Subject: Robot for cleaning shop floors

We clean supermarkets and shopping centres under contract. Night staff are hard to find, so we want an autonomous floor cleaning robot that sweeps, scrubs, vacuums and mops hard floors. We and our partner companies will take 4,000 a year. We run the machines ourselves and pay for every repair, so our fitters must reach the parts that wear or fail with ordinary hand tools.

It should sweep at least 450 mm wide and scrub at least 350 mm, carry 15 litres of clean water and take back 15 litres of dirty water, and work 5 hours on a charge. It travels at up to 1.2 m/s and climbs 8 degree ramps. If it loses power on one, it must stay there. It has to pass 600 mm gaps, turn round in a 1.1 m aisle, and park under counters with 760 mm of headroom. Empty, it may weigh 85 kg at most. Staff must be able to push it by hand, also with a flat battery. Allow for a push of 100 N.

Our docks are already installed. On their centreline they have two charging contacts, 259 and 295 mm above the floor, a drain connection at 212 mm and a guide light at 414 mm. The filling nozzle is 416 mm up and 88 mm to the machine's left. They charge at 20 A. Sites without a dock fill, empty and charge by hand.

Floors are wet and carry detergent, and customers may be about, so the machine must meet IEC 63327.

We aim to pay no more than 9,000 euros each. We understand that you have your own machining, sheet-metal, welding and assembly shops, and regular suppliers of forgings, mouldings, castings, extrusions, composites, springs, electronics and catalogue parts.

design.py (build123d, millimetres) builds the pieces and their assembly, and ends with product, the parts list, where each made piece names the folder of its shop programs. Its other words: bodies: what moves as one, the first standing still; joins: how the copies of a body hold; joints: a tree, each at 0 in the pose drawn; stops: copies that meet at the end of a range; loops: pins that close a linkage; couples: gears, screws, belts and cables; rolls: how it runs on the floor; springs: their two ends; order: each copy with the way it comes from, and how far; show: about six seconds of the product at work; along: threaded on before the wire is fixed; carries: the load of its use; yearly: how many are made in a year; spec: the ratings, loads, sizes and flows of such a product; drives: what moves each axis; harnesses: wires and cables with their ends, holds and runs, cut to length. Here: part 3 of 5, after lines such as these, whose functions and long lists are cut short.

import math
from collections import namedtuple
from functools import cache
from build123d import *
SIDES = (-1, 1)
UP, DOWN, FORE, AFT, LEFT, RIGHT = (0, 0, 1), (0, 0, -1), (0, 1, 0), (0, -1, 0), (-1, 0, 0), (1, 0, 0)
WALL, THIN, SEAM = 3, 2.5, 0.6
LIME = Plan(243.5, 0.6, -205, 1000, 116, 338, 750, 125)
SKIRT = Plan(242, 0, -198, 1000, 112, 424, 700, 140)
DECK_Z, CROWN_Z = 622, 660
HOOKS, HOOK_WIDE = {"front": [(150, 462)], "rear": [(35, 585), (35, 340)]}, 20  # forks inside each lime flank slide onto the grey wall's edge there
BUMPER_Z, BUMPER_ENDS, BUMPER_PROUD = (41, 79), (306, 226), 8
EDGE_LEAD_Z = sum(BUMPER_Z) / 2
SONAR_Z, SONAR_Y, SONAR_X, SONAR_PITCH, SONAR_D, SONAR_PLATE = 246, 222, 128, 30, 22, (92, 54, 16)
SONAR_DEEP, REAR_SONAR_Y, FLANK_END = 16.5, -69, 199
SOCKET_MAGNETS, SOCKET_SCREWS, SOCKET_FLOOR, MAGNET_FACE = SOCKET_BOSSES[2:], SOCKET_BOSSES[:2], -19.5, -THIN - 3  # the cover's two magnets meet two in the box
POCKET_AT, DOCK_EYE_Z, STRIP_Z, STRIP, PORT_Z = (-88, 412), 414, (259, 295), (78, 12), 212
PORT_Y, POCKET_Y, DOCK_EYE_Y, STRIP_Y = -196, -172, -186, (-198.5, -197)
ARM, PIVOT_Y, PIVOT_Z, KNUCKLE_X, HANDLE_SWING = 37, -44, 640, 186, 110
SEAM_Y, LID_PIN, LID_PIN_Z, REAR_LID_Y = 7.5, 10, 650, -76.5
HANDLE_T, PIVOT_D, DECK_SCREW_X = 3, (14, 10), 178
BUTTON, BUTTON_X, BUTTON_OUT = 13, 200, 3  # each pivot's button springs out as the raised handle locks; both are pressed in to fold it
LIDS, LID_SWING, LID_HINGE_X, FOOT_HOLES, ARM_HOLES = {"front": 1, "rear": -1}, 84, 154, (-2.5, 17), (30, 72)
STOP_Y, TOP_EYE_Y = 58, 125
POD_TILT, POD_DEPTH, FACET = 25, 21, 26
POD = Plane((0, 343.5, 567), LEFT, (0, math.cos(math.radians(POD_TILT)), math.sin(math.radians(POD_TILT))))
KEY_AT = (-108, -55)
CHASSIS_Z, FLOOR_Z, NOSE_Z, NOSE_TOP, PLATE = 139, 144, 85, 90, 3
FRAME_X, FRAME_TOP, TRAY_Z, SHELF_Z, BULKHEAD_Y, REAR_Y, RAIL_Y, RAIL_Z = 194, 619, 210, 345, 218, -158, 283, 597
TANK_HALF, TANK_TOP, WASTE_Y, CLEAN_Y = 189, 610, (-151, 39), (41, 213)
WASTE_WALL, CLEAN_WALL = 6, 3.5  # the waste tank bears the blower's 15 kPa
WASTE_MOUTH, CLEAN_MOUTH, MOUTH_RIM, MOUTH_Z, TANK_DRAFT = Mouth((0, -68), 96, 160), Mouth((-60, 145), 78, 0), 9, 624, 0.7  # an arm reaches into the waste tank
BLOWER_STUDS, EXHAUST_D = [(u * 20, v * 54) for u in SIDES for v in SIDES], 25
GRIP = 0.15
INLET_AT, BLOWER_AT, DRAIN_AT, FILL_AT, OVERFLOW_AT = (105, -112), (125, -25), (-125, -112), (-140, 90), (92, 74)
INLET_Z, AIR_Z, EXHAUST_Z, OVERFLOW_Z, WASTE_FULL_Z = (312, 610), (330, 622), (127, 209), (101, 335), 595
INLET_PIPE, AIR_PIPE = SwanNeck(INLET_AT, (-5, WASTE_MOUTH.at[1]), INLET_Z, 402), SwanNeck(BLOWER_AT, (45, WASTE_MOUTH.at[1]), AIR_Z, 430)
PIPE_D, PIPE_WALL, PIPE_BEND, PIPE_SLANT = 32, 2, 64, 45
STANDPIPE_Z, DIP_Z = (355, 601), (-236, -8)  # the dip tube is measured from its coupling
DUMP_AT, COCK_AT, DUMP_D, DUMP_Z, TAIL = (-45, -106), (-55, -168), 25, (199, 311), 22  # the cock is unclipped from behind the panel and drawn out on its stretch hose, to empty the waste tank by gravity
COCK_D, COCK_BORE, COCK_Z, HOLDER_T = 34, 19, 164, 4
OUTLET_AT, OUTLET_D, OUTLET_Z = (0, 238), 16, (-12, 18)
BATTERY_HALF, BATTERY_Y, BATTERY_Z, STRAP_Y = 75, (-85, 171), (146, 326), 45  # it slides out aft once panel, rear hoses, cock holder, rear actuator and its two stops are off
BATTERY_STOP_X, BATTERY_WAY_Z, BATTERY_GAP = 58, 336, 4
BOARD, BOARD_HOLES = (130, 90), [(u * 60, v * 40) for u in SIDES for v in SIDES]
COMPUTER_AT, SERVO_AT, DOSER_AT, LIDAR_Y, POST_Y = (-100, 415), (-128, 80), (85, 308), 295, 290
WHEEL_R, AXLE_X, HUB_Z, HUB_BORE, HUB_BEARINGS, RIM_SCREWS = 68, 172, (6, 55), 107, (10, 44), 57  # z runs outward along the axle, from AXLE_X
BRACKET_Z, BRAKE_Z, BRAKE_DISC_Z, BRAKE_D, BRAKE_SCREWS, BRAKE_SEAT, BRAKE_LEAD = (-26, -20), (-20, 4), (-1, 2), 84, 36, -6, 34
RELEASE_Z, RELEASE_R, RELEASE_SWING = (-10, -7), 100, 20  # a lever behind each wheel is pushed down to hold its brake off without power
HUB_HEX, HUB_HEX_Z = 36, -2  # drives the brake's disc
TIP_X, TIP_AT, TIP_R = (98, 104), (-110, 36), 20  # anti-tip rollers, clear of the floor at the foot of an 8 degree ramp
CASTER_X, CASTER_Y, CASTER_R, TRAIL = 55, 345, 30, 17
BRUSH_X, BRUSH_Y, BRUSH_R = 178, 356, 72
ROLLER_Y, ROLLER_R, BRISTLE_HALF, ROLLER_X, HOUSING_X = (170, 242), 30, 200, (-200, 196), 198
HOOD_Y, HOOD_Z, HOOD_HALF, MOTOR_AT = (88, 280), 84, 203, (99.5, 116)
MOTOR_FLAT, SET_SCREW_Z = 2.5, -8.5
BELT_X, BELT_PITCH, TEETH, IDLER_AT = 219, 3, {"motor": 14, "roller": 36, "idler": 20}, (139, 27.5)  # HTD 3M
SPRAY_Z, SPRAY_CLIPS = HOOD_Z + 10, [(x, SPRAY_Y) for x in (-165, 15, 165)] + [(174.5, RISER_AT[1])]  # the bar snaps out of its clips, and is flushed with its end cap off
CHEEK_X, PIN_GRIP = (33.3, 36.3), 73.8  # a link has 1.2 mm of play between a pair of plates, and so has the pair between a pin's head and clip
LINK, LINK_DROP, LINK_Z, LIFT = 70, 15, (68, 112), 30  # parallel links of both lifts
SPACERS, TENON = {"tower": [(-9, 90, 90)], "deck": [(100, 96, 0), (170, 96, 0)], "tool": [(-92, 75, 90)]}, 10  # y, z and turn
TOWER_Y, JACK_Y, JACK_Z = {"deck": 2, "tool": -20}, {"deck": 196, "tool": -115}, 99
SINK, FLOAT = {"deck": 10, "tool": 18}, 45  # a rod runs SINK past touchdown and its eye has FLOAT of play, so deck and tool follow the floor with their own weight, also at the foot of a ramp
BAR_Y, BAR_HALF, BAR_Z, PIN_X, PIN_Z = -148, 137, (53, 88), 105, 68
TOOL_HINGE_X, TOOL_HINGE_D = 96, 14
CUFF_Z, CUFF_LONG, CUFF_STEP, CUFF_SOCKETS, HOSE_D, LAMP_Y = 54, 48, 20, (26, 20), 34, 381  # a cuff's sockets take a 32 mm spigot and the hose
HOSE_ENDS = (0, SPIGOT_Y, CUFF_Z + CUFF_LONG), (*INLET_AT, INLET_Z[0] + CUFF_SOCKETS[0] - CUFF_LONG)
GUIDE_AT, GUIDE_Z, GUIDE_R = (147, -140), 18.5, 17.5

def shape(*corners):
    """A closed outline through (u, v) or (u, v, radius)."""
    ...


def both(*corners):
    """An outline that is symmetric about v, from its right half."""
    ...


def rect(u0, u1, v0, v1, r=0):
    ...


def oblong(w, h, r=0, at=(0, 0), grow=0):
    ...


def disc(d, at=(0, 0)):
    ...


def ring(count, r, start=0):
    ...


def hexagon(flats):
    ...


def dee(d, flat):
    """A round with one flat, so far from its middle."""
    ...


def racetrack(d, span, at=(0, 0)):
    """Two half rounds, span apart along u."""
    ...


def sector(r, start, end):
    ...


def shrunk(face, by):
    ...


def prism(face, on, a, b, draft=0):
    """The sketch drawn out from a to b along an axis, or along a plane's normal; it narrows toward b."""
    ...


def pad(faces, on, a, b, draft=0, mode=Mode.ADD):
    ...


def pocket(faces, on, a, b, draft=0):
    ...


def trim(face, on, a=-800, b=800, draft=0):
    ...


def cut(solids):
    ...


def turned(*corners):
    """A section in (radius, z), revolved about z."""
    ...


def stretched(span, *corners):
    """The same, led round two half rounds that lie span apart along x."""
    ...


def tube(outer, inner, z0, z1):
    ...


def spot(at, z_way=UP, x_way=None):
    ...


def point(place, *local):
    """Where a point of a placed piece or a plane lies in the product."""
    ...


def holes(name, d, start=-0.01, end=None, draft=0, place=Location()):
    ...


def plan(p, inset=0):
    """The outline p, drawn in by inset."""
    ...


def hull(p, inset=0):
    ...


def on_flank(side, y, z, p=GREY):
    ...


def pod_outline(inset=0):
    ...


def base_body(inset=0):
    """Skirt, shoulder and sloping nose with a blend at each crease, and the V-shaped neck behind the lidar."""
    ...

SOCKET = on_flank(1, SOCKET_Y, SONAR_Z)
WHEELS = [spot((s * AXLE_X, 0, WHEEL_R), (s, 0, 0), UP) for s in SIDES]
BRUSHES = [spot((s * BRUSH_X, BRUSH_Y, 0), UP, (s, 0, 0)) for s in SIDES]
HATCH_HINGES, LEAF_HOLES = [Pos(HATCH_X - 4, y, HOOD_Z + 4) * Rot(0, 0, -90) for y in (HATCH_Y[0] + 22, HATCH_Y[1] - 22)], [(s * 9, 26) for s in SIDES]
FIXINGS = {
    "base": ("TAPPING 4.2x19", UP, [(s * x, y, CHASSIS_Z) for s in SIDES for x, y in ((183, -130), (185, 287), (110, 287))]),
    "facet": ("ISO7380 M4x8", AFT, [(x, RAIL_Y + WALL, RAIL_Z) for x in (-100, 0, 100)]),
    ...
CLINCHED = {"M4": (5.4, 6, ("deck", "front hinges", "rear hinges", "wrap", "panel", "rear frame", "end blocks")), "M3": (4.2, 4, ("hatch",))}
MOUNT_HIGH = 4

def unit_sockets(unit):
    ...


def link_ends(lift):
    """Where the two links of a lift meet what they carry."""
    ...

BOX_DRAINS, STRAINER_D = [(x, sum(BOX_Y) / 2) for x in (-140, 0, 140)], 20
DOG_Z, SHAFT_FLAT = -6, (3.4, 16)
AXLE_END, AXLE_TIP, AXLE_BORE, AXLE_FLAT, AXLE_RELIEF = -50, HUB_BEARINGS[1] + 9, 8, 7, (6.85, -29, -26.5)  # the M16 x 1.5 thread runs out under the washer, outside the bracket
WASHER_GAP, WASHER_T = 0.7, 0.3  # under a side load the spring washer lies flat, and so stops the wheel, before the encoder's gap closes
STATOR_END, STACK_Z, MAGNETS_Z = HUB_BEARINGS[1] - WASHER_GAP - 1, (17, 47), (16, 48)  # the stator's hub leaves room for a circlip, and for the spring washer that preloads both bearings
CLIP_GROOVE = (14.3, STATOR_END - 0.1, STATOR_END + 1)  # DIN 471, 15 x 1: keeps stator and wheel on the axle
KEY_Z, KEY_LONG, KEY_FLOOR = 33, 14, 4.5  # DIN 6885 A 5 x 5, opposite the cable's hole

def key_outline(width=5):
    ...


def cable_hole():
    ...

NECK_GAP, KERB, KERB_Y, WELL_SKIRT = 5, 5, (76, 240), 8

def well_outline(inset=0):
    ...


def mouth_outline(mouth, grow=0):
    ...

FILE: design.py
def tank_body(span, corner, mouth, wall, front_flute, inset=0):
    """Fluted on its long walls, which nest where the two tanks meet, and drafted both ways from the parting at half height."""
    (rear, front), middle = span, (SHELF_Z + TANK_TOP) / 2
    flute = lambda y, way: [(42, y, 20), (60, y + way * 5, 20), (78, y, 20)]
    outline = shrunk(both(*flute(rear, 1), (TANK_HALF, rear, corner), (TANK_HALF, front, 16), *flute(front, front_flute)[::-1]), inset)
    with BuildPart() as part:
        pad(outline, "z", middle, TANK_TOP - inset, TANK_DRAFT)
        pad(outline, "z", middle, SHELF_Z + inset, TANK_DRAFT)
        fillet(part.edges().group_by(Axis.Z)[0] + part.edges().group_by(Axis.Z)[-1], 10 - inset)
        r, top = mouth.bore / 2 + MOUTH_RIM - inset, TANK_TOP - inset
        add(stretched(mouth.span, (0, top - 1), (r + 4 + inset, top - 1), (r + 4 + inset, top), (r, top, 3 + inset), (r - 0.4, MOUTH_Z - inset, wall + 1 - inset), (0, MOUTH_Z - inset)).moved(Pos(*mouth.at)))
    return part.solid()


WASTE, CLEAN = (WASTE_Y, 45, WASTE_MOUTH, WASTE_WALL, 1), (CLEAN_Y, 16, CLEAN_MOUTH, CLEAN_WALL, -1)
BOSS_D, DUMP_BOSS_D, BOSS_WALL, BOSS_Z = 20, 32, 3, (-2, 6)  # the welded bosses are flat, so a tank slides out aft once its pipes are pulled and its fittings unscrewed
WASTE_PORTS = (38, INLET_AT), (38, BLOWER_AT), (BOSS_D + 2 * BOSS_WALL, DRAIN_AT), (DUMP_BOSS_D + 2 * BOSS_WALL, DUMP_AT)
CLEAN_PORTS = [(BOSS_D + 2 * BOSS_WALL, at) for at in (FILL_AT, OVERFLOW_AT)]


def on_tank(y, z):
    """A place on a tank's left wall."""
    rise, slope = z - (SHELF_Z + TANK_TOP) / 2, math.tan(math.radians(TANK_DRAFT))
    return spot((abs(rise) * slope - TANK_HALF, y, z), (-1, 0, math.copysign(slope, rise)), FORE)


LEVELS = [on_tank(-88, WASTE_FULL_Z), on_tank(100, 385)]


def tank(form, ports, level):
    with BuildPart() as part:
        add(tank_body(*form))
        cut(tank_body(*form, form[3]))
        pocket(mouth_outline(form[2]), "z", TANK_TOP, MOUTH_Z + 1)
        pocket([disc(d, at) for d, at in ports], "z", SHELF_Z - 1, SHELF_Z + 8)
        pocket(disc(12), Plane(level), -8, 1)
    return part.part


@cache
def make_waste_tank():
    return tank(WASTE, WASTE_PORTS, LEVELS[0])


@cache
def make_clean_tank():
    return tank(CLEAN, CLEAN_PORTS, LEVELS[1])


CAP_GASKET, CAP_DOME = 4, 30


@cache
def make_waste_cap():
    """A dome over elbow and float head, which the vacuum draws onto its gasket; the tank's mouth lies at z = 0."""
    r, span, top = WASTE_MOUTH.bore / 2, WASTE_MOUTH.span, CAP_GASKET + WALL
    with BuildPart() as part:
        add(stretched(span, (0, CAP_DOME - WALL), (r - 4, CAP_DOME - WALL, 2), (r - 3.3, -6), (r - 0.8, -6, 2), (r - 0.4, CAP_GASKET), (r + 10.1, CAP_GASKET), (r + 10, top),
                      (r - 0.6, top, 1), (r - 1.1, CAP_DOME, 5), (0, CAP_DOME)))
    return part.part


@cache
def make_cap_gasket():
    with BuildPart() as part:
        pad(racetrack(WASTE_MOUTH.bore + 19, WASTE_MOUTH.span), "z", 0, CAP_GASKET)
        pocket(racetrack(WASTE_MOUTH.bore, WASTE_MOUTH.span), "z", 0, CAP_GASKET)
    return part.part


@cache
def make_clean_cap():
    """A soft plug, 0.8 wider than the tank's mouth, which lies at z = 0."""
    r = CLEAN_MOUTH.bore / 2
    with BuildPart() as part:
        add(turned((8.1, -10), (r - 0.2, -10, 2), (r + 0.4, 0), (r + 10, 0), (r + 10, 3), (r - 2.7, 3, 1.5), (r - 3.2, -7, 1), (8.1, -7)))
        pad(oblong(24, 24, 8, (0, -r - 11)), "z", 0, 3)
    return part.part


def pipe(outer, inner, length):
    with BuildPart() as part:
        add(tube(outer, inner, 0, length))
    return part.part


def swan_neck_corners(neck):
    rise = math.dist(neck.foot, neck.top) / math.tan(math.radians(PIPE_SLANT))
    return (*neck.foot, neck.heights[0]), (*neck.foot, neck.knee), (*neck.top, neck.knee + rise), (*neck.top, neck.heights[1])


def swan_neck(neck):
    corners = swan_neck_corners(neck)
    with BuildPart() as part:
        with BuildLine():
            FilletPolyline(*corners, radius=PIPE_BEND)
        with BuildSketch(Plane(corners[0])):
            Circle(PIPE_D / 2)
            Circle(PIPE_D / 2 - PIPE_WALL, mode=Mode.SUBTRACT)
        sweep()
    return part.part


@cache
def make_inlet_pipe():
    return swan_neck(INLET_PIPE)


@cache
def make_air_pipe():
    return swan_neck(AIR_PIPE)


@cache
def make_exhaust_pipe():
    return pipe(EXHAUST_D, EXHAUST_D - 3, EXHAUST_Z[1] - EXHAUST_Z[0])


@cache
def make_overflow_pipe():
    """Leads an overfill from the standpipe out under the chassis."""
    return pipe(12, 10, OVERFLOW_Z[1] - OVERFLOW_Z[0])


@cache
def make_standpipe():
    """Vents the clean tank, and stays in it."""
    return pipe(12, 10, STANDPIPE_Z[1] - STANDPIPE_Z[0])


@cache
def make_dip_tube():
    return pipe(8, 6, DIP_Z[1] - DIP_Z[0])


def bare_board():
    with BuildPart() as part:
        pad(oblong(*BOARD), "z", 0, 1.6)
        pocket([disc(3.2, at) for at in BOARD_HOLES], "z", 0, 1.6)
    return part.part


@cache
def make_power_board():
    return bare_board()


@cache
def make_driver_board():
    return bare_board()


@cache
def make_control_board():
    return bare_board()


# ---------------------------------------------------------------- bought parts

def round_part(*section):
    with BuildPart() as part:
        add(turned(*section))
    return part.part


HEADS = {"ISO4762 M4": (7, 4), "ISO7380 M3": (5.7, 1.65), "ISO7380 M4": (7.6, 2.2), "ISO7380 M5": (9.5, 2.75), "TAPPING 2.9": (5.5, 2.4), "TAPPING 4.2": (8, 3.5)}


@cache
def make_screw(size):
    kind, length = size.split("x")
    r, length = float(kind.split()[1].lstrip("M")) / 2, float(length)
    tip = [(0.2 * r, -length), (r, 1.6 * r - length)] if "TAPPING" in kind else [(r, -length)]
    if kind not in HEADS:
        return round_part((0, -length), *tip, (r, -1.24 * r), (2.24 * r, 0), (0, 0))
    across, high = HEADS[kind]
    crest = [(across / 2, high)] if "4762" in kind else [(across / 2, 0.3 * high), (0.27 * across, high)]
    return round_part((0, -length), *tip, (r, 0), (across / 2, 0), *crest, (0, high))


@cache
def make_nut(d, flats, high):
    with BuildPart() as part:
        pad(hexagon(flats), "z", 0, high)
        pocket(disc(d), "z", 0, high)
    return part.part


@cache
def make_lock_nut(d, flats, body, high):
    with BuildPart() as part:
        pad(hexagon(flats), "z", 0, body)
        pad(disc(0.9 * flats), "z", body, high)
        pocket(disc(d), "z", 0, high)
    return part.part

@cache
def make_clinch_nut(d, across, high):
    shank = CLINCHED[f"M{d}"][0] / 2
    return round_part((d / 2, -0.9), (shank, -0.9), (shank, 0), (across / 2, 0), (across / 2, high), (d / 2, high))


@cache
def make_ring(outer, inner, high):
    """Washers, bearing rings, seals and standoffs; without a bore, dowels and magnets."""
    return pipe(outer, inner, high)


@cache
def make_flanged_ring():
    """The outer ring of an F608 bearing."""
    return round_part((6.35, 0), (12.5, 0), (12.5, 1.5), (11, 1.5), (11, 7), (6.35, 7))


@cache
def make_e_clip():
    with BuildPart() as part:
        add(tube(14, 7, 0, 0.9))
        pocket(rect(0, 8, -2.9, 2.9), "z", 0, 0.9)
    return part.part


@cache
def make_link_bush():
    return round_part((4.02, -3), (5.02, -3), (5.02, 0), (7.5, 0), (7.5, 1.7), (4.02, 1.7))


@cache
def make_wheel_stator():
    """18 wound teeth on a keyed carrier; encoder head and terminals stand in one block on its web."""
    near, far = STACK_Z
    with BuildPart() as part:
        add(turned((7.5, 19), (10, 19), (12.5, 21), (12.5, 28), (30, 28), (30, near - 3, 3), (45, near - 3, 3), (45, near), (48, near), (48, far), (45, far), (45, far + 3, 3), (30, far + 3, 3), (30, 34), (12.5, 34),
                   (12.5, STATOR_END - 1.5), (10.5, STATOR_END), (7.5, STATOR_END)))
        pocket(rect(-9.6, 0, -2.52, 2.52), "z", 19, STATOR_END)
        pocket([rect(34, 49, -0.8, 0.8).moved(Rot(0, 0, 20 * k)) for k in range(18)], "z", near - 4, far + 4)
        pad(rect(13.5, 27.5, -6, 6), "z", 34, 43)
        cut(cable_hole())
    return part.part


@cache
def make_axle_circlip():
    with BuildPart() as part:
        pad([disc(18.1, (0, -0.3)), rect(-4.5, 4.5, 5, 10.7, 1.5)], "z", 0, 1)
        pocket([disc(CLIP_GROOVE[0]), rect(-0.6, 0.6, 0, 12), *(disc(1.7, (s * 2.5, 8.8)) for s in SIDES)], "z", 0, 1)
    return part.part


@cache
def make_spring_washer():
    """Bowed 0.4 higher than its gap."""
    bow = 65
    centre = (0, WASHER_GAP + 0.2 - bow)
    with BuildPart() as part:
        add(tube(20.4, 15.3, -1, 3))
        trim((disc(2 * bow, centre) - disc(2 * (bow - WASHER_T), centre)).face(), "x")
    return part.part


@cache
def make_wheel_brake():
    """Magnet and armature inboard of the disc, and the pressure plate outboard; the release lever leaves by either of two slots."""
    (back, face), (near, far), r = BRAKE_Z, BRAKE_DISC_Z, BRAKE_D / 2
    with BuildPart() as part:
        add(turned((12.6, back), (r, back), (r, face, 1), (22, face), (22, far + 0.1), (31, far + 0.1), (31, near - 0.1), (22, near - 0.1), (22, near - 3), (12.6, near - 3)))
        pocket([rect(BRAKE_SCREWS - 4.2, r + 5, -4.2, 4.2, 4).moved(Rot(0, 0, 60 + 120 * k)) for k in range(3)], "z", BRAKE_SEAT, face)
        holes("brake 2", 4.5, place=WHEELS[1])
        reach = RELEASE_SWING / 2 + math.degrees(math.asin(4 / r))
        with BuildPart(mode=Mode.SUBTRACT):
            pad([disc(50), *(sector(r + 1, turn - reach, turn + reach) for turn in (90, 270))], "z", *RELEASE_Z)
            pocket(disc(32), "z", *RELEASE_Z)
    return part.part


@cache
def make_brake_lever():
    """Its ring rides up three ramps into notches and so draws the armature back; a switch then opens the coil's circuit."""
    low, high = RELEASE_Z[0] + 0.1, RELEASE_Z[1] - 0.1
    with BuildPart() as part:
        pad([disc(48), rect(0, RELEASE_R - 8, -4, 4), disc(16, (RELEASE_R - 8, 0))], "z", low, high)
        pocket(disc(32.1), "z", low, high)
    return part.part


@cache
def make_brake_disc():
    with BuildPart() as part:
        pad(disc(60), "z", *BRAKE_DISC_Z)
        pocket(hexagon(HUB_HEX + 0.1), "z", *BRAKE_DISC_Z)
    return part.part


@cache
def make_roller_stud(thread, length, collar):
    """The stud of a bought roller or idler; its collar stands on z = 0."""
    return round_part((0, -length), (thread / 2, -length), (thread / 2, 0), (7, 0), (7, collar), (4, collar), (4, 18), (0, 18))


@cache
def make_anti_tip_roller():
    return round_part((4.05, 3.2), (TIP_R, 3.2, 3), (TIP_R, 18, 3), (4.05, 18))


@cache
def make_axle_key():
    with BuildPart() as part:
        pad(key_outline(5.02), "x", -KEY_FLOOR, -KEY_FLOOR - 5)
    return part.part


@cache
def make_caster_plate():
    with BuildPart() as part:
        pad(oblong(58, 58, 6), "z", NOSE_Z - 3, NOSE_Z)
        add(turned((0, 68), (5, 68), (5, 76), (19, 76, 2), (19, NOSE_Z - 3), (0, NOSE_Z - 3)))
        pocket([disc(5.5, (u * 22, v * 22)) for u in SIDES for v in SIDES], "z", NOSE_Z - 3, NOSE_Z)
    return part.part


@cache
def make_caster_fork():
    with BuildPart() as part:
        pad(shape((-22, 75.8), (-TRAIL - 9, CASTER_R - 8, 7), (-TRAIL + 7, CASTER_R - 8, 7), (17, 66), (17, 75.8)), "x", -15, 15)
        pocket(rect(-12.5, 12.5, 0, 68), "y", -40, 40)
        pocket(disc(10.1), "z", 60, 80)
        pad(disc(8, (-TRAIL, CASTER_R)), "x", -16, 16)
    return part.part


@cache
def make_caster_wheel():
    return round_part((4.05, -12.2), (9, -12.2), (9, -7), (21, -7), (21, -11), (CASTER_R, -11, 5), (CASTER_R, 11, 5), (21, 11), (21, 7), (9, 7), (9, 12.2), (4.05, 12.2))


@cache
def make_guide_wheel():
    return round_part((2.08, -8.4), (5, -8.4), (5, -6), (GUIDE_R, -6, 3), (GUIDE_R, 6, 3), (5, 6), (5, 8.4), (2.08, 8.4))


@cache
def make_brush_motor():
    with BuildPart() as part:
        pad(rect(-33, 13, -16, 16, 5), "z", NOSE_TOP, NOSE_TOP + 25)
        pad(disc(24.4, (0, NOSE_TOP + 12.5)), "x", -33, -66)
        pocket(disc(6.1), "z", NOSE_Z, NOSE_Z + 22)
        holes("brush motors", 3, place=BRUSHES[1])
    return part.part


@cache
def make_brush_shaft():
    with BuildPart() as part:
        pad(dee(6, 2.5), "z", 61, 81)
        pad(disc(6), "z", 81, NOSE_Z + 21.9)
        pocket(disc(3), "z", 61, 70)
    return part.part


@cache
def make_side_bristles():
    """Twelve tufts that fan out from a crimped ring."""
    tuft = prism(shape((29, 27), (BRUSH_R - 13, 0), (BRUSH_R, 0), (29, 33)), "y", -8, 8) & prism(shape((20, -2), (BRUSH_R, -7), (BRUSH_R, 7), (20, 2)), "z", 0, 40)
    with BuildPart() as part:
        add(turned((28.02, 26), (31, 26), (31, 34), (27.86, 34)))
        add([tuft.moved(Rot(0, 0, 30 * k)) for k in range(12)])
    return part.part


@cache
def make_bristles(rows):
    root, tip = ring(rows, 22), [ring(rows, ROLLER_R, share * 360 / rows) for share in (0.25, 0.75)]
    with BuildPart() as part:
        pad(shape(*(p for row in zip(root, *tip) for p in row)), "z", -BRISTLE_HALF, BRISTLE_HALF)
        pocket(disc(40.05), "z", -BRISTLE_HALF, BRISTLE_HALF)
    return part.part


@cache
def make_roller_motor():
    with BuildPart() as part:
        pad(disc(57, MOTOR_AT), "x", HOOD_HALF - 92, HOOD_HALF)
        chamfer(part.edges().filter_by(GeomType.CIRCLE), 2)
        pad(disc(25, MOTOR_AT), "x", HOOD_HALF, HOOD_HALF + 2)
        pocket(disc(6.1, MOTOR_AT), "x", HOOD_HALF - 60, HOOD_HALF + 2)
        pocket(disc(27, MOTOR_AT), "x", HOOD_HALF - 55, HOOD_HALF - 14)
        holes("roller motor", 4, end=11)
    return part.part


@cache
def make_roller_rotor():
    with BuildPart() as part:
        add(turned((0, 0), (3, 0), (3, 5.5), (13, 5.5), (13, 45), (3, 45), (3, 63), (0, 63)))
        pad(dee(6, MOTOR_FLAT), "z", 63, 81)
    return part.part


def pitch_r(teeth):
    return teeth * BELT_PITCH / math.tau


def toothed_rim(teeth, flanged):
    """HTD 3M for a 9 mm belt, about the belt's middle."""
    r = pitch_r(teeth) - 0.38
    with BuildPart() as part:
        pad(disc(2 * r), "z", -5.3, 5.3)
        pocket([disc(1.7, at) for at in ring(teeth, r - 0.3)], "z", -5.3, 5.3)
        if flanged:
            add([prism(disc(2 * r + 4), "z", s * 4.7, s * 5.3) for s in SIDES])
    return part.solid()


@cache
def make_motor_pulley():
    with BuildPart() as part:
        add(toothed_rim(TEETH["motor"], True))
        pad(disc(14), "z", SET_SCREW_Z - 3, -5.3)
        pocket(disc(6.02), "z", SET_SCREW_Z - 3, 6)
        pocket(disc(3, (0, SET_SCREW_Z)), "x", 0, 8)
    return part.part


@cache
def make_roller_pulley():
    with BuildPart() as part:
        add(toothed_rim(TEETH["roller"], False))
        pad(disc(11), "z", -6, -5.3)
        pocket(dee(8.01, SHAFT_FLAT[0] + 0.02), "z", -5, 6)
        pocket(disc(8.01), "z", -6, -5)
        pocket(disc(3), "x", 0, 20)
    return part.part


@cache
def make_idler_pulley():
    with BuildPart() as part:
        add(toothed_rim(TEETH["idler"], True))
        pocket(disc(8.1), "z", -6, 6)
    return part.part


@cache
def make_set_screw():
    return round_part((0, -4), (1.15, -4), (1.5, -3.65), (1.5, 0), (0, 0))


def belt_loop(grow):
    """From the motor round the front roller, back over the rear one, which so turns the other way, and under the idler."""
    wheels = [(Vector(*at), way * pitch_r(TEETH[name]) + grow) for at, name, way in (
        (MOTOR_AT, "motor", 1), ((ROLLER_Y[1], ROLLER_R), "roller", 1), ((ROLLER_Y[0], ROLLER_R), "roller", -1), (IDLER_AT, "idler", 1))]
    spans = list(zip(wheels, wheels[1:] + wheels[:1]))
    outward = [(q - p).normalized().rotate(Axis.Z, math.degrees(math.acos((r - s) / (q - p).length))) for (p, r), (q, s) in spans]
    edges = []
    for k, ((p, r), (q, s)) in enumerate(spans):
        before, after = outward[k - 1], outward[k]
        edges += [Edge.make_tangent_arc(p + before * r, (before.Y, -before.X), p + after * r), Edge.make_line(p + after * r, q + after * s)]
    return Face(Wire(edges))


@cache
def make_roller_belt():
    with BuildPart() as part:
        pad(belt_loop(0.36), "x", BELT_X - 4.5, BELT_X + 4.5)
        pocket(belt_loop(-0.36), "x", BELT_X - 5, BELT_X + 5)
    return part.part


@cache
def make_spray_plug():
    return round_part((0, -3), (5, -3, 1.5), (5, 12), (2.95, 12), (2.95, 0), (0, 0))


@cache
def make_spray_clip():
    """About the tube, which lies along x; its screw is driven through the open jaws."""
    foot = HOOD_Z - SPRAY_Z
    with BuildPart() as part:
        pad(both((6, foot), (6, foot + 2), (4.4, foot + 4), (4.4, 4)), "x", -6, 6)
        pocket([disc(6), both((1.5, foot + 4), (1.5, 0), (2.6, 0), (2.6, 2.2), (3.6, 4))], "x", -6, 6)
        pocket(disc(6.2), "z", foot + 2, 4)
        pocket(disc(3.2), "z", foot, 0)
    return part.part


@cache
def make_box_strainer():
    r = STRAINER_D / 2 + 0.05
    with BuildPart() as part:
        add(turned((0, 2.2), (r - 1, 2.2), (r - 1, 0.2), (r, 0.2), (r, 2), (r + 2, 2), (r + 2, 2.5), (0, 2.5)))
        pocket([oblong(0.4, 12, 0, (u, 0)) for u in range(-6, 7)], "z", 2, 3)
    return part.part


@cache
def make_foot_strainer():
    """Pushed on the dip tube, whose end is z = 0; it comes out with the tank's cap."""
    with BuildPart() as part:
        add(turned((0, -28), (11, -28, 2), (11, 0, 2), (6, 2), (6, 10), (3.95, 10), (3.95, 0), (3, 0), (3, -2), (10.4, -3), (10.4, -26), (0, -26)))
        pocket([oblong(24, 0.15).moved(Rot(0, 0, 15 * k)) for k in range(12)], "z", -25, -4)
    return part.part


@cache
def make_jack_case():
    with BuildPart() as part:
        pad(oblong(64, 36, 6), "z", FLOOR_Z, FLOOR_Z + 3)
        add(turned((0, FLOOR_Z), (15, FLOOR_Z), (15, 225), (18, 228), (18, 298, 3), (0, 298)))
        pocket(disc(14.1), "z", FLOOR_Z, 190 + LIFT)
        pocket([disc(5.5, (s * 25, 0)) for s in SIDES], "z", FLOOR_Z, FLOOR_Z + 4)
    return part.part


@cache
def make_jack_rod():
    with BuildPart() as part:
        pad(disc(14), "z", JACK_Z - 7, 190)
        pocket(oblong(8.05, 8.05 + FLOAT, 4, (0, JACK_Z + FLOAT / 2)), "x", -8, 8)
    return part.part


@cache
def make_hinge_leaf(fixed):
    """About its pin, along x; the fixed leaf reaches toward y, the other away from it."""
    with BuildPart() as part:
        pad([disc(8), rect(0, 31 if fixed else -26, -4, -2)], "x", -15, 15)
        for a, b in [(-7.1, 7.1)] if fixed else [(-15, -7), (7, 15)]:
            pocket(oblong(10, 10), "x", a, b)
        pad(disc(4 if fixed else 4.05), "x", -17, 17, mode=Mode.ADD if fixed else Mode.SUBTRACT)
        if fixed:
            pocket([disc(3.4, at) for at in LEAF_HOLES], "z", -4, -2)
    return part.part


@cache
def make_tool_hinge(fixed):
    """About its pin, along x. The barrel holds the spring; the pin ends in a socket head at each side."""
    r = TOOL_HINGE_D / 2
    with BuildPart() as part:
        pad([disc(TOOL_HINGE_D), rect(0, 15 if fixed else -10, -r, 3 - r)], "x", -18, 18)
        for a, b in [(-8.1, 8.1)] if fixed else [(-18, -8), (8, 18)]:
            pocket(oblong(TOOL_HINGE_D + 1, TOOL_HINGE_D + 1), "x", a, b)
        pad(disc(5 if fixed else 5.05), "x", -18, 18, mode=Mode.ADD if fixed else Mode.SUBTRACT)
        for s in SIDES * fixed:
            pad(disc(8.5), "x", s * 18, s * 23)
            pocket(hexagon(4), "x", s * 20.5, s * 23)
    return part.part


@cache
def make_lid_hinge(side):
    """The fixed half, about its pin along x; the foot reaches to that side, and a key on the pin is the stop."""
    foot, top = FRAME_TOP - LID_PIN_Z, DECK_Z - LID_PIN_Z
    with BuildPart() as part:
        pad(rect(-8 * side, 32 * side, -9.5, 23.5, 2), "z", foot, top)
        for s in SIDES:
            pad(shape((-5, top), (20, top), (5, 5, 4.5), (-5, 5, 4.5)), "x", 6 * s, 8 * s)
        pad([disc(5), sector(4, 270, 320)], "x", -6, 6)
        pocket([disc(4.5, (side * (DECK_SCREW_X - LID_HINGE_X), y)) for y in FOOT_HOLES], "z", foot, top)
    return part.part


@cache
def make_lid_hinge_arm():
    with BuildPart() as part:
        pad([disc(11), shape((0, -7.5), (78, -7.5), (78, -5), (16, -5), (0, 4))], "x", -5.9, 5.9)
        pocket([disc(5.05), sector(4.05, 270 - LID_SWING, 323)], "x", -6, 6)
        pocket([disc(3.2, (0, y)) for y in ARM_HOLES], "z", -8, -4)
    return part.part


PIVOT_END, DOG = 1.2, 1.6  # the end wall of a handle pivot, and the locking plate on the button's stem


@cache
def make_handle_pivot():
    (outer, inner), length = (d / 2 + 0.04 for d in PIVOT_D), BUTTON_X - KNUCKLE_X
    return round_part((inner, 0), (outer, 0), (outer, length), (2.05, length), (2.05, length - PIVOT_END), (inner, length - PIVOT_END))


@cache
def make_lock_button():
    plate = -PIVOT_END - BUTTON_OUT
    with BuildPart() as part:
        pad(oblong(BUTTON, BUTTON, 3), "z", 0, 3.2)
        fillet(part.edges().group_by(Axis.Z)[-1], 1)
        pad(disc(4), "z", plate, 0)
        pad(disc(PIVOT_D[1]), "z", plate - DOG, plate)
    return part.part


@cache
def make_knob():
    with BuildPart() as part:
        add(turned((0, 9), (2, 9), (2, 0), (6, 0), (6, 4), (11, 5), (11, 12, 2), (0, 12)))
        pocket([disc(6, at) for at in ring(6, 11.5)], "z", 3, 13)
    return part.part


@cache
def make_battery():
    with BuildPart() as part:
        pad(rect(-BATTERY_HALF, BATTERY_HALF, *BATTERY_Y), "z", *BATTERY_Z)
        fillet(part.edges(), 5)
        unit_sockets("Battery")
    return part.part


@cache
def make_servo_drive():
    with BuildPart() as part:
        pad(oblong(34, 158, 3, SERVO_AT), "z", FLOOR_Z, FLOOR_Z + 2)
        pad(oblong(34, 130, 2, SERVO_AT), "z", FLOOR_Z, 226)
        pocket([oblong(8, 4, 0, (SERVO_AT[0] - 17, z)) for z in range(156, 220, 8)], "y", 0, 160)
        holes("servo drive", 4.5)
        unit_sockets("Servo drive")
    return part.part


@cache
def make_computer():
    x, z = COMPUTER_AT
    with BuildPart() as part:
        pad(oblong(136, 30, 4, COMPUTER_AT), "y", BULKHEAD_Y, BULKHEAD_Y + 4)
        pad(oblong(110, 90, 4, COMPUTER_AT), "y", BULKHEAD_Y, BULKHEAD_Y + 24)
        pocket([oblong(3, 30, 0, (x + u, z + 30)) for u in range(-45, 46, 6)], "y", BULKHEAD_Y + 16, BULKHEAD_Y + 24)
        holes("computer", 3.4)
        unit_sockets("Computer")
    return part.part


@cache
def make_blower():
    top = SHELF_Z - PLATE
    with BuildPart() as part:
        add(turned((0, 195), (26, 195, 4), (26, 240), (34, 240, 3), (34, 290), (47, 294, 5), (47, top - 3), (0, top - 3)))
        pad(oblong(56, 122, 8), "z", top - 3, top)
        pad(disc(44), "z", top, top + 0.6)  # squeezes the tank grommet's flange by a fifth
        pocket(disc(32.4), "z", top - 13, top + 1)
        pocket(disc(EXHAUST_D - GRIP), "z", 190, EXHAUST_Z[1])
        pocket(disc(EXHAUST_D - 3), "z", 190, top)
        pocket([disc(4.5, at) for at in BLOWER_STUDS], "z", top - 3, top)
    return part.part


@cache
def make_tank_seal(hole, pipe_d):
    outer, inner = hole / 2 + 0.3, pipe_d * 0.485
    return round_part((inner, -3), (outer + 3.7, -3), (outer + 3.7, 0), (outer, 0), (outer, 7), (inner, 7))


@cache
def make_neck_seal(mouth):
    r, half = mouth.bore / 2 + MOUTH_RIM + NECK_GAP / 2 - 0.1, 3.5
    with BuildPart() as part:
        add(stretched(mouth.span, *((r + u * half, v * half, 3) for u, v in ((-1, -1), (1, -1), (1, 1), (-1, 1)))))
    return part.part


@cache
def make_well_seal():
    with BuildPart() as part:
        pad((well_outline(1.7) - well_outline(4.7)).face(), "z", -1.5, 1.5)
        fillet(part.edges().filter_by(Plane.XY), 1.2)
    return part.part


CAGE_X, CAGE_FLOOR, BALL_D, BALL_SEAT, PUSH_FIT = 50, -64, 36, 28, 32 - GRIP
BALL_RISE = -2 - math.sqrt(BALL_D ** 2 - BALL_SEAT ** 2) / 2 - CAGE_FLOOR - BALL_D / 2


@cache
def make_air_filter():
    """Pushed on the air pipe, whose top is z = 0. Its intake faces down, and rising water lifts the ball in the cage onto it."""
    with BuildPart() as part:
        pad(racetrack(48, CAGE_X, (CAGE_X / 2, 0)), "z", -2, 23)
        pad(disc(37), "z", -10, -2)
        pad(disc(46, (CAGE_X, 0)), "z", CAGE_FLOOR - 2, -2)
        pocket(racetrack(44, CAGE_X, (CAGE_X / 2, 0)), "z", 0.5, 21.5)
        pocket(disc(PUSH_FIT), "z", -10, 0)
        pocket([disc(28), disc(BALL_SEAT, (CAGE_X, 0))], "z", -2, 1)
        pocket(disc(42, (CAGE_X, 0)), "z", CAGE_FLOOR, -2)
        pocket([rect(10, 30, -12, 12).moved(Pos(CAGE_X, 0) * Rot(0, 0, 90 * k + 45)) for k in range(4)], "z", CAGE_FLOOR, -3)
    return part.part


@cache
def make_float_ball():
    with BuildPart() as part:
        Sphere(BALL_D / 2)
    return part.part


@cache
def make_inlet_elbow():
    """On the inlet pipe, whose top is z = 0; it turns the jet away from the float."""
    with BuildPart() as part:
        with BuildLine():
            FilletPolyline((0, 0, -12), (0, 0, 20), (-45, 0, 20), radius=19.5)
        with BuildSketch(Plane.XY.offset(-12)):
            Circle(18.5)
            Circle(14, mode=Mode.SUBTRACT)
        sweep()
        pocket(disc(PUSH_FIT), "z", -12, 0)
    return part.part


@cache
def make_diffuser():
    """Shut below, it lets the exhaust out slowly and level; the pipe ends at z = 0."""
    r = EXHAUST_D / 2
    with BuildPart() as part:
        add(turned((0, -34), (19, -34, 2), (19, 0), (r + 3, 3), (r + 3, 10), (r - GRIP / 2, 10), (r - GRIP / 2, 0), (r - 1.5, 0), (17, -4), (17, -32), (0, -32)))
        pocket([rect(15, 21, -3.5, 3.5).moved(Rot(0, 0, 30 * k)) for k in range(12)], "z", -31, -4)
    return part.part


def boss_ring(d):
    r, (low, high) = d / 2, BOSS_Z
    return turned((r, low), (r + 7, low), (r + 7, 0), (r + BOSS_WALL, 0), (r + BOSS_WALL, high), (r, high))


@cache
def make_tank_boss(d):
    with BuildPart() as part:
        add(boss_ring(d))
    return part.part


@cache
def make_overflow_boss():
    r, top, seat = BOSS_D / 2, BOSS_Z[1], STANDPIPE_Z[0] - SHELF_Z
    with BuildPart() as part:
        add([boss_ring(BOSS_D), turned((r, top), (r + BOSS_WALL, top), (r + BOSS_WALL, seat), (9, seat + 2), (9, seat + 20), (5, seat + 20), (5, top + 2), (r, top + 2))])
        pocket(disc(12 - GRIP), "z", seat, seat + 20)
    return part.part


def boss_nipple(d=BOSS_D, flats=27):
    """The threaded end and the hexagon of what is screwed into a tank's boss."""
    pad(disc(d), "z", *BOSS_Z)
    pad(hexagon(flats), "z", BOSS_Z[0] - 8, BOSS_Z[0])


@cache
def make_overflow_adaptor():
    with BuildPart() as part:
        boss_nipple()
        pad(disc(18), "z", -22, BOSS_Z[0])
        pocket(disc(12 - GRIP), "z", -22, OVERFLOW_Z[1] - SHELF_Z)
        pocket(disc(10), "z", -22, BOSS_Z[1])
    return part.part


@cache
def make_drain_fitting():
    """Its strainer stands up in the tank, where a hand wipes it."""
    with BuildPart() as part:
        boss_nipple()
        add(turned((0, -25), (8, -25), (8, 22, 2), (0, 22)))
        pocket(disc(12), "z", -25, 20)
        pocket([oblong(20, 2.5).moved(Rot(0, 0, 45 * k)) for k in range(4)], "z", BOSS_Z[1], 19)
    return part.part


@cache
def make_dump_fitting():
    with BuildPart() as part:
        boss_nipple(DUMP_BOSS_D, 38)
        pad(disc(DUMP_D + GRIP), "z", DUMP_Z[1] - SHELF_Z, BOSS_Z[0])
        pocket(disc(COCK_BORE), "z", DUMP_Z[1] - SHELF_Z, BOSS_Z[1])
    return part.part


@cache
def make_dump_cock():
    """Its stem points aft."""
    r, low, high, tail, bore = COCK_D / 2, FLOOR_Z - 0.3, FLOOR_Z + HOLDER_T, (DUMP_D + GRIP) / 2, COCK_BORE / 2
    with BuildPart() as part:
        add(turned((bore, low - 2), (r + 2, low - 2), (r + 2, low), (r, low), (r, high), (r + 2, high), (r + 2, high + 2), (r, high + 2),
                   (r, DUMP_Z[0] - TAIL), (tail, DUMP_Z[0] - TAIL), (tail, DUMP_Z[0]), (bore, DUMP_Z[0])))
        pad(disc(21, (0, COCK_Z)), "y", -r - 1, -bore - 1)
        with Locations((0, 0, COCK_Z)):
            Sphere(r - 1.95, mode=Mode.SUBTRACT)
        pocket([face.moved(Pos(0, COCK_Z)) for face in (disc(10.1), sector(8, 70, 200))], "y", -r - 1, 0)
    return part.part


@cache
def make_cock_lever():
    face = -COCK_D / 2 - 1.2
    with BuildPart() as part:
        Sphere(COCK_D / 2 - 2, rotation=(0, 90, 0))
        pocket(disc(COCK_BORE), "x", -20, 20)
        pad([disc(10), sector(7.8, 70, 110)], "y", -12, face)
        pad(oblong(40, 8, 3), "y", face, face - 7)
    return part.part


@cache
def make_hose_clip():
    r = DUMP_D / 2 + 2.4
    with BuildPart() as part:
        add(tube(2 * r + 1.4, 2 * r, -4.5, 4.5))
        pad(disc(8, (-r - 4.3, 0)), "y", -10, 10)
    return part.part


@cache
def make_well_outlet():
    with BuildPart() as part:
        pad(disc(OUTLET_D), "z", OUTLET_Z[0], 0)
        pad(hexagon(21), "z", 0, 4)
        pad(disc(10), "z", 4, OUTLET_Z[1])
        pocket(disc(7), "z", *OUTLET_Z)
    return part.part


@cache
def make_fill_valve():
    with BuildPart() as part:
        boss_nipple()
        pad(disc(26), "z", -34, BOSS_Z[0] - 8)
        pocket(disc(8), "z", -20, BOSS_Z[1])
        pad(oblong(26, 26, 3), "z", -60, -34)
        pad(disc(10, (0, -22)), "y", -10, -28)
    return part.part


PUMP_OUTLET, DRAIN_ELBOW = (38, 228), (0, PORT_Y + 23, PORT_Z + 20)


@cache
def make_drain_elbow():
    x, y, z = DRAIN_ELBOW
    with BuildPart() as part:
        pad(disc(22, (x, PORT_Z)), "y", PORT_Y + 4, y + 10)
        pad(disc(18, (x, y)), "z", PORT_Z, z)
        pocket(disc(16.82, (x, PORT_Z)), "y", PORT_Y + 4, PORT_Y + 14, 1)
        pocket(disc(11, (x, PORT_Z)), "y", PORT_Y + 4, y + 6)
        pocket(disc(7, (x, y)), "z", PORT_Z, z)
    return part.part


@cache
def make_drain_pump():
    with BuildPart() as part:
        pad(oblong(36, 80, 6), "z", FLOOR_Z, FLOOR_Z + 2)
        add(turned((0, FLOOR_Z), (21, FLOOR_Z), (21, 198), (27, 200), (27, 224, 4), (8, 224), (8, 240), (0, 240)))
        pad(disc(14, (0, PORT_Z)), "x", 0, PUMP_OUTLET[0])
        pad(disc(18, (PUMP_OUTLET[0], 0)), "z", PORT_Z - 9, PUMP_OUTLET[1])
        holes("drain pump", 4.5, place=Pos(*DRAIN_AT))
    return part.part


@cache
def make_dosing_pump():
    y, z = DOSER_AT
    with BuildPart() as part:
        pad(oblong(44, 44, 5, DOSER_AT), "x", FRAME_X - PLATE, FRAME_X - 32)
        pad(disc(30, DOSER_AT), "x", FRAME_X - 32, FRAME_X - 75)
        pad([disc(6, (FRAME_X - 18, z + s * 12)) for s in SIDES], "y", y, y + 30)
        holes("doser", 4, end=11)
    return part.part


@cache
def make_coupling():
    with BuildPart() as part:
        add(turned((4.05, -20), (8, -20), (8, 0), (15, 0), (15, 22, 2), (5, 22), (5, 10), (3, 10), (3, -8), (4.05, -8)))
        pad(shape((-13.5, 14), (-17, 14, 1), (-19, 35, 1.5), (-15, 35, 1), (-13.5, 22)), "y", -6, 6)  # thumb latch
    return part.part


@cache
def make_coupling_elbow():
    with BuildPart() as part:
        pad(disc(10), "z", 10, 22)
        pad(shape((-13, -13, 12), (14, -13, 12), (46, -6), (46, 6), (14, 13, 12), (-13, 13, 12)), "z", 22, 35)
        chamfer(part.edges().group_by(Axis.Z)[-1], 2)
        for x in (33, 37, 41):  # ribs of the strain relief
            pocket((oblong(30, 30, 0, (0, 28.5)) - disc(10, (0, 28.5))).face(), "x", x, x + 1.5)
    return part.part


@cache
def make_fill_elbow():
    """A push-in elbow: its plug along -z, its hose end toward x."""
    with BuildPart() as part:
        pad(disc(15.8), "z", -6, 0)
        pad(oblong(22, 22, 5), "z", 0, 11)
        pad(disc(10, (0, 5.5)), "x", 0, 20)
        pocket(disc(12), "z", -6, 9)
        pocket(disc(6, (0, 5.5)), "x", 0, 20)
    return part.part


@cache
def make_fill_mouth():
    """The black rubber pad that the dock's nozzle seals on."""
    with BuildPart() as part:
        pad(oblong(44, 34, 7), "z", 0, 3)
        pocket(disc(16), "z", 0, 3)
    return part.part


@cache
def make_lidar():
    with BuildPart() as part:
        pad(oblong(70, 46, 10), "z", -4, 0)
        add(turned((0, -37), (19, -37, 4), (20, -20), (22, -19), (22, -4), (0, -4)))
        pocket([disc(3.4, (s * 29, 0)) for s in SIDES], "z", -4, 0)
        unit_sockets("Lidar")
    return part.part


@cache
def make_depth_camera():
    with BuildPart() as part:
        pad(oblong(92, 16, 4), "z", 0, 3)
        pad(oblong(72, 22, 8), "z", 0, 22)
        pocket([disc(9, (u, 0)) for u in (-25, 0, 25)], "z", 21, 22)
        unit_sockets("Depth camera")
        pocket([disc(3.4, (s * 41, 0)) for s in SIDES], "z", 0, 3)
    return part.part


@cache
def make_top_camera():
    with BuildPart() as part:
        pad(oblong(52, 30, 3, (0, TOP_EYE_Y)), "z", 643, 645)
        pad(disc(14, (0, TOP_EYE_Y)), "z", 645, 657)
        holes("top eye", 3.2)
    return part.part


@cache
def make_sonar():
    eyes = [(s * SONAR_PITCH / 2, 0) for s in SIDES]
    with BuildPart() as part:
        pad(oblong(56, 26, 6), "z", -SONAR_DEEP - 7, -SONAR_DEEP - 0.2)
        pad([disc(SONAR_D, at) for at in eyes], "z", -SONAR_DEEP - 1, -5)
        pocket([disc(13, at) for at in eyes], "z", -5.7, -4)
        unit_sockets("Sonar")
    return part.part


@cache
def make_display():
    with BuildPart() as part:
        pad(pod_outline(2.3), "z", -2, 0)
        pad(oblong(230, 152, 3, (0, 2)), "z", -12, -2)
        pocket(oblong(217, 136, 0, (0, 2)), "z", -0.2, 0)
    return part.part


@cache
def make_stop_switch():
    return round_part((0, -22), (8, -22), (8, 0), (20, 0), (20, 1), (13, 1), (13, 13), (0, 13))


@cache
def make_stop_cap():
    return round_part((0, 13), (15, 13, 1), (15, 26, 5), (0, 27))


def panel_unit(across, high, deep):
    """A head on an M16 barrel."""
    return turned((0, -deep), (8, -deep), (8, 0), (across / 2, 0), (across / 2, high, 1), (5, high), (5, high - 1), (0, high - 1))


@cache
def make_key_switch():
    with BuildPart() as part:
        add(panel_unit(26, 3, 22))
    return part.part


@cache
def make_docking_sensor():
    with BuildPart() as part:
        add(panel_unit(21, 3, 14))
        unit_sockets("Docking sensor")
    return part.part


@cache
def make_charging_socket():
    with BuildPart() as part:
        add(turned((0, -18), (8, -18), (8, 0), (13, 0), (13, 13), (11.5, 13), (11.5, 9), (0, 9)))
        pad(oblong(32, 32, 4), "z", 0, 2)
        add([turned((0, 2), (2.7, 2), (2.7, 3.8, 1.2), (1, 3.8), (0, 2.6)).moved(Pos(*at)) for at in ring(4, 17.5, 45)])
        pocket([disc(4, at) for at in ring(3, 5.5, 90)], "z", 2, 9)
    return part.part


@cache
def make_safety_edge():
    with BuildPart() as part:
        pad(plan(SKIRT, -4.8), "z", EDGE_LEAD_Z - 7, EDGE_LEAD_Z + 7)
        trim(shape((-300, BUMPER_ENDS[0] + 20), (300, BUMPER_ENDS[1] + 8), (300, 500), (-300, 500)), "z")
        cut(base_body())
    return part.part


@cache
def make_light_strip():
    with BuildPart() as part:
        add(hull(LIME, 2 * WALL + 0.05))
        cut(hull(LIME, 2 * WALL + 2))
        trim(rect(-200, -88, 609, 617), "x")
    return part.part


@cache
def make_floor_lamp():
    with BuildPart() as part:
        pad(oblong(280, 10, 3), "z", 0, 5)
    return part.part


@cache
def make_tie_mount():
    """The bundle lies along x."""
    with BuildPart() as part:
        pad(oblong(15, 15, 2), "z", 0, 1)
        pad(oblong(9, 6), "z", 1, MOUNT_HIGH)
        pocket(rect(-2.5, 2.5, 1, MOUNT_HIGH - 1), "y", -4, 4)
    return part.part


@cache
def make_grommet():
    return round_part((11.5, -6), (14, -6), (14, 0), (16, 0), (16, 1.5), (11.5, 1.5, 1))


def ribbed_hose(ends, outer, inner, straight, steps):
    """In two like bends from the lower end up to the other, with a straight length beyond each."""
    start, finish = map(Vector, ends)
    bends = [Edge.make_tangent_arc(a, way, (start + finish) / 2) for a, way in ((start, UP), (finish, DOWN))]
    stations = [(bends[0] @ (2 * k / steps), bends[0] % (2 * k / steps)) if 2 * k <= steps else (bends[1] @ (2 - 2 * k / steps), -(bends[1] % (2 - 2 * k / steps))) for k in range(steps + 1)]
    socket = Vector(UP) * straight
    hoops = [(start - socket, UP, 0), *((at, way, k % 2) for k, (at, way) in enumerate(stations)), (finish + socket, UP, 0)]
    skin = lambda r, rib: Solid.make_loft([Wire.make_circle(r - rib * groove, Plane(at, (finish - start).cross(Vector(UP)), way)) for at, way, groove in hoops], True)
    with BuildPart() as part:
        add(skin(outer / 2, 2))
        cut(skin(inner / 2, 0))
    return part.part


@cache
def make_suction_hose():
    return ribbed_hose(HOSE_ENDS, HOSE_D, 28.8, CUFF_SOCKETS[1], 76)

@cache
def make_dump_hose():
    return ribbed_hose([(*at, z) for at, z in zip((COCK_AT, DUMP_AT), DUMP_Z)], DUMP_D + 5.2, DUMP_D, TAIL, 40)


@cache
def make_level_sensor():
    return round_part((0, -13), (3.5, -9.5), (3.5, 3), (10, 3), (10, 8, 2), (0, 8))


# ---------------------------------------------------------------- places

WHEEL_BEARINGS = [at * Pos(0, 0, z) for at in WHEELS for z in HUB_BEARINGS]
CASTERS = [Pos(s * CASTER_X, CASTER_Y, 0) for s in SIDES]
TIP_ROLLERS = [spot((s * TIP_X[1], *TIP_AT), (s, 0, 0)) for s in SIDES]
CHEEKS = [Pos(-CHEEK_X[1], 0, 0), Pos(CHEEK_X[0], 0, 0)]
LINK_SLOPE = math.degrees(math.asin(LINK_DROP / LINK))
LINKS = [Pos(0, TOWER_Y[lift], z) * Rot(0, 0, turn) * Rot(-LINK_SLOPE, 0, 0) for lift, turn in (("deck", 0), ("tool", 180)) for z in LINK_Z]
LIFT_PINS = [spot((-PIN_GRIP / 2, *at), RIGHT, UP) for lift in TOWER_Y for at in [(TOWER_Y[lift], z) for z in LINK_Z] + link_ends(lift) + [(JACK_Y[lift], JACK_Z)]]
BATTERY_PADS = [spot((s * BATTERY_STOP_X, BATTERY_Y[1] + BATTERY_GAP, 165), AFT, RIGHT) for s in SIDES]  # on the tray's lip, then on the strap
BATTERY_PADS += [spot((s * (BATTERY_HALF + BATTERY_GAP), STRAP_Y, z), (-s, 0, 0), FORE) for s in SIDES for z in (165, 305)]
BATTERY_PADS += [spot((x, STRAP_Y, BATTERY_Z[1] + BATTERY_GAP), DOWN, FORE) for x in (-60, -40, 40, 60)]
JACKS = [Pos(0, y, 0) for y in JACK_Y.values()]
TOOL_HINGES = [Pos(s * TOOL_HINGE_X, BAR_Y, BAR_Z[1] + TOOL_HINGE_D / 2) for s in SIDES]
COUPLING = Pos(*CLEAN_MOUTH.at, MOUTH_Z - 7) * Rot(0, 0, 20)
BALL_AT = (AIR_PIPE.top[0] + CAGE_X, AIR_PIPE.top[1], AIR_Z[1] + CAGE_FLOOR + BALL_D / 2)
CHARGER, KEY, STOP = SOCKET.offset(SOCKET_FLOOR).location, POD.location * Pos(*KEY_AT, -FACET), Pos(0, STOP_Y, CROWN_Z)
DOCK_EYE, FILLER = spot((0, DOCK_EYE_Y, DOCK_EYE_Z), AFT), spot((POCKET_AT[0], POCKET_Y + WALL, POCKET_AT[1] + 4), FORE, DOWN)
STRIPS = [spot((0, y, z), AFT, RIGHT) for y, z in zip(STRIP_Y, STRIP_Z)]
LID_HINGES = {(lid, side): Pos(side * way * LID_HINGE_X, SEAM_Y + way * LID_PIN, LID_PIN_Z) * Rot(0, 0, 90 - 90 * way) for lid, way in LIDS.items() for side in SIDES}
SET_SCREWS = [Pos(BELT_X + SET_SCREW_Z, MOTOR_AT[0], MOTOR_AT[1] + MOTOR_FLAT + 4)] + [Pos(BELT_X, y, ROLLER_R + SHAFT_FLAT[0] + 4) for y in ROLLER_Y]


def hook_places(kind):
    return [on_flank(side, *at).location * Rot(0, 0, 90 - 90 * side) for side in SIDES for at in HOOKS[kind]]


def spacer_places(*plates):
    return [Pos(0, y, z) * Rot(turn, 0, 0) for plate in plates for y, z, turn in SPACERS[plate]]


def on_pivots(x):
    return [spot((s * x, PIVOT_Y, PIVOT_Z), (s, 0, 0), UP) for s in SIDES]


def nut_places(size):
    _, seat, names = CLINCHED[size]
    return [spot(Vector(at) + Vector(FIXINGS[name][1]) * seat, FIXINGS[name][1]) for name in names for at in FIXINGS[name][2]]


def on_rollers(*xs):
    return [spot((x, y, ROLLER_R), RIGHT, UP) for y in ROLLER_Y for x in xs]


def screw_places(size):
    return [spot(at, -Vector(way)) for screw, way, points in FIXINGS.values() if screw == size for at in points]


# ---------------------------------------------------------------- parts list

STEEL, STAINLESS, DIE_CAST = "mild steel S235", "stainless steel 304", "aluminium A380"
GREY_PLASTIC, LIME_PLASTIC, DARK_PLASTIC = "#aeb3b8 plastic", "#aed00c plastic", "#3a3d44 plastic"
BRAKE = "spring-applied brake 84 mm, 6 Nm, released by 24 V 12 W, with latching hand release and interlock switch"
HANDLE_HINGE = "push-button locking torque hinge 14 x 30, knurled at both ends, 4.5 Nm friction, locks 25 Nm at 110 degrees"


def made(folder, material, finish, **more):
    return {"folder": folder, "material": material, "finish": finish, **more}


def bought(name, finish=None, grams=None, **more):
    return {"bought": name, **({"finish": finish, "grams": grams} if finish else {}), **more}


def thread(male, d, pitch, start, end):
    return {"male": male, "d": d, "pitch": pitch, "from": start, "to": end}


def barrel(length):
    return [thread(True, 16, 1, (0, 0, 0), (0, 0, -length))]


def boss_thread(male, d=BOSS_D):
    return [thread(male, d, 1.5, (0, 0, BOSS_Z[0]), (0, 0, BOSS_Z[1]))]


def tapped(name, d, pitch, start, end, place=Location()):
    _, way, points = FIXINGS[name]
    return [thread(False, d, pitch, *(point(place.inverse(), Vector(at) + Vector(way) * depth) for depth in (start, end))) for at in points]


PIECES = {
    "Chassis plate": made("chassis_plate", STEEL, "black paint"),
    "Nose bracket": made("nose_bracket", STEEL, "black paint"),
    "Camera bracket": made("camera_bracket", STEEL, "black paint"),
    "Battery tray": made("battery_tray", STEEL, "black paint"),
    "Battery stop": made("battery_stop", STEEL, "black paint"),
    "Battery strap": made("battery_strap", STEEL, "black paint"),
    "Battery pad": made("battery_pad", "foam", "black rubber"),
    "Drip hood": made("drip_hood", "aluminium 5052-H32", "aluminium"),
    "Left frame side": made("left_frame_side", STEEL, "black paint"),
    "Right frame side": made("right_frame_side", STEEL, "black paint"),
    "Shelf": made("shelf", STEEL, "black paint"),
    "Bulkhead": made("bulkhead", STEEL, "black paint"),
    "Sensor tray": made("sensor_tray", STEEL, "black paint"),
    "Camera post": made("camera_post", STEEL, "black paint"),
    "Front rail": made("front_rail", STEEL, "black paint"),
    "Rear frame": made("rear_frame", STEEL, "black paint"),
    "Wheel bracket": made("wheel_bracket", STEEL, "black paint"),
    "Link tower": made("link_tower", STEEL, "black paint"),
    "Tower spacer": made("tower_spacer", STEEL, "black paint"),
    "Door post": made("door_post", STEEL, "black paint"),
    "Shell tab": made("shell_tab", STEEL, "black paint"),
    "Axle": made("axle", "steel C45", "zinc steel", threads=[thread(True, 16, 1.5, (0, 0, AXLE_RELIEF[1]), (0, 0, AXLE_END))]),
    "Hub shell": made("hub_shell", DIE_CAST, "aluminium"),
    "Hub disc": made("hub_disc", DIE_CAST, "#a9aca9 paint"),
    "Tread": made("tread", "TPU", "#66402a plastic"),
    "Wheel stator": bought("frameless outer-rotor servo motor 107 mm, 30 mm stack, 24 V 150 W, with thermistor and absolute magnetic encoder", "copper", 1050),
    "Wheel magnets": bought("frameless outer-rotor servo motor 107 mm, 30 mm stack, 24 V 150 W, with thermistor and absolute magnetic encoder", "steel", 380),
    "Encoder ring": bought("absolute magnetic encoder ring 54 x 42, two tracks, 14 bit", "black plastic", 14),
    "Wheel bearing inner": bought("BEARING 6002"),
    "Wheel bearing outer": bought("BEARING 6002"),
    "Lip seal": bought("shaft seal 19 x 26 x 4", "black rubber", 3, material="rubber NBR"),
    "Axle circlip": bought("circlip DIN 471, 15 x 1", "blackened steel", 0.7, material="spring steel", flexible=True),
    "Spring washer": bought("bowed bearing preload washer 15 x 20 x 0.3", "blackened steel", 0.4, material="spring steel", flexible=True),
    "Wheel brake": bought(BRAKE, "zinc steel", 800),
    "Brake lever": bought(BRAKE, "zinc steel", 35),
    "Brake disc": bought(BRAKE, "dark grey plastic", 15),
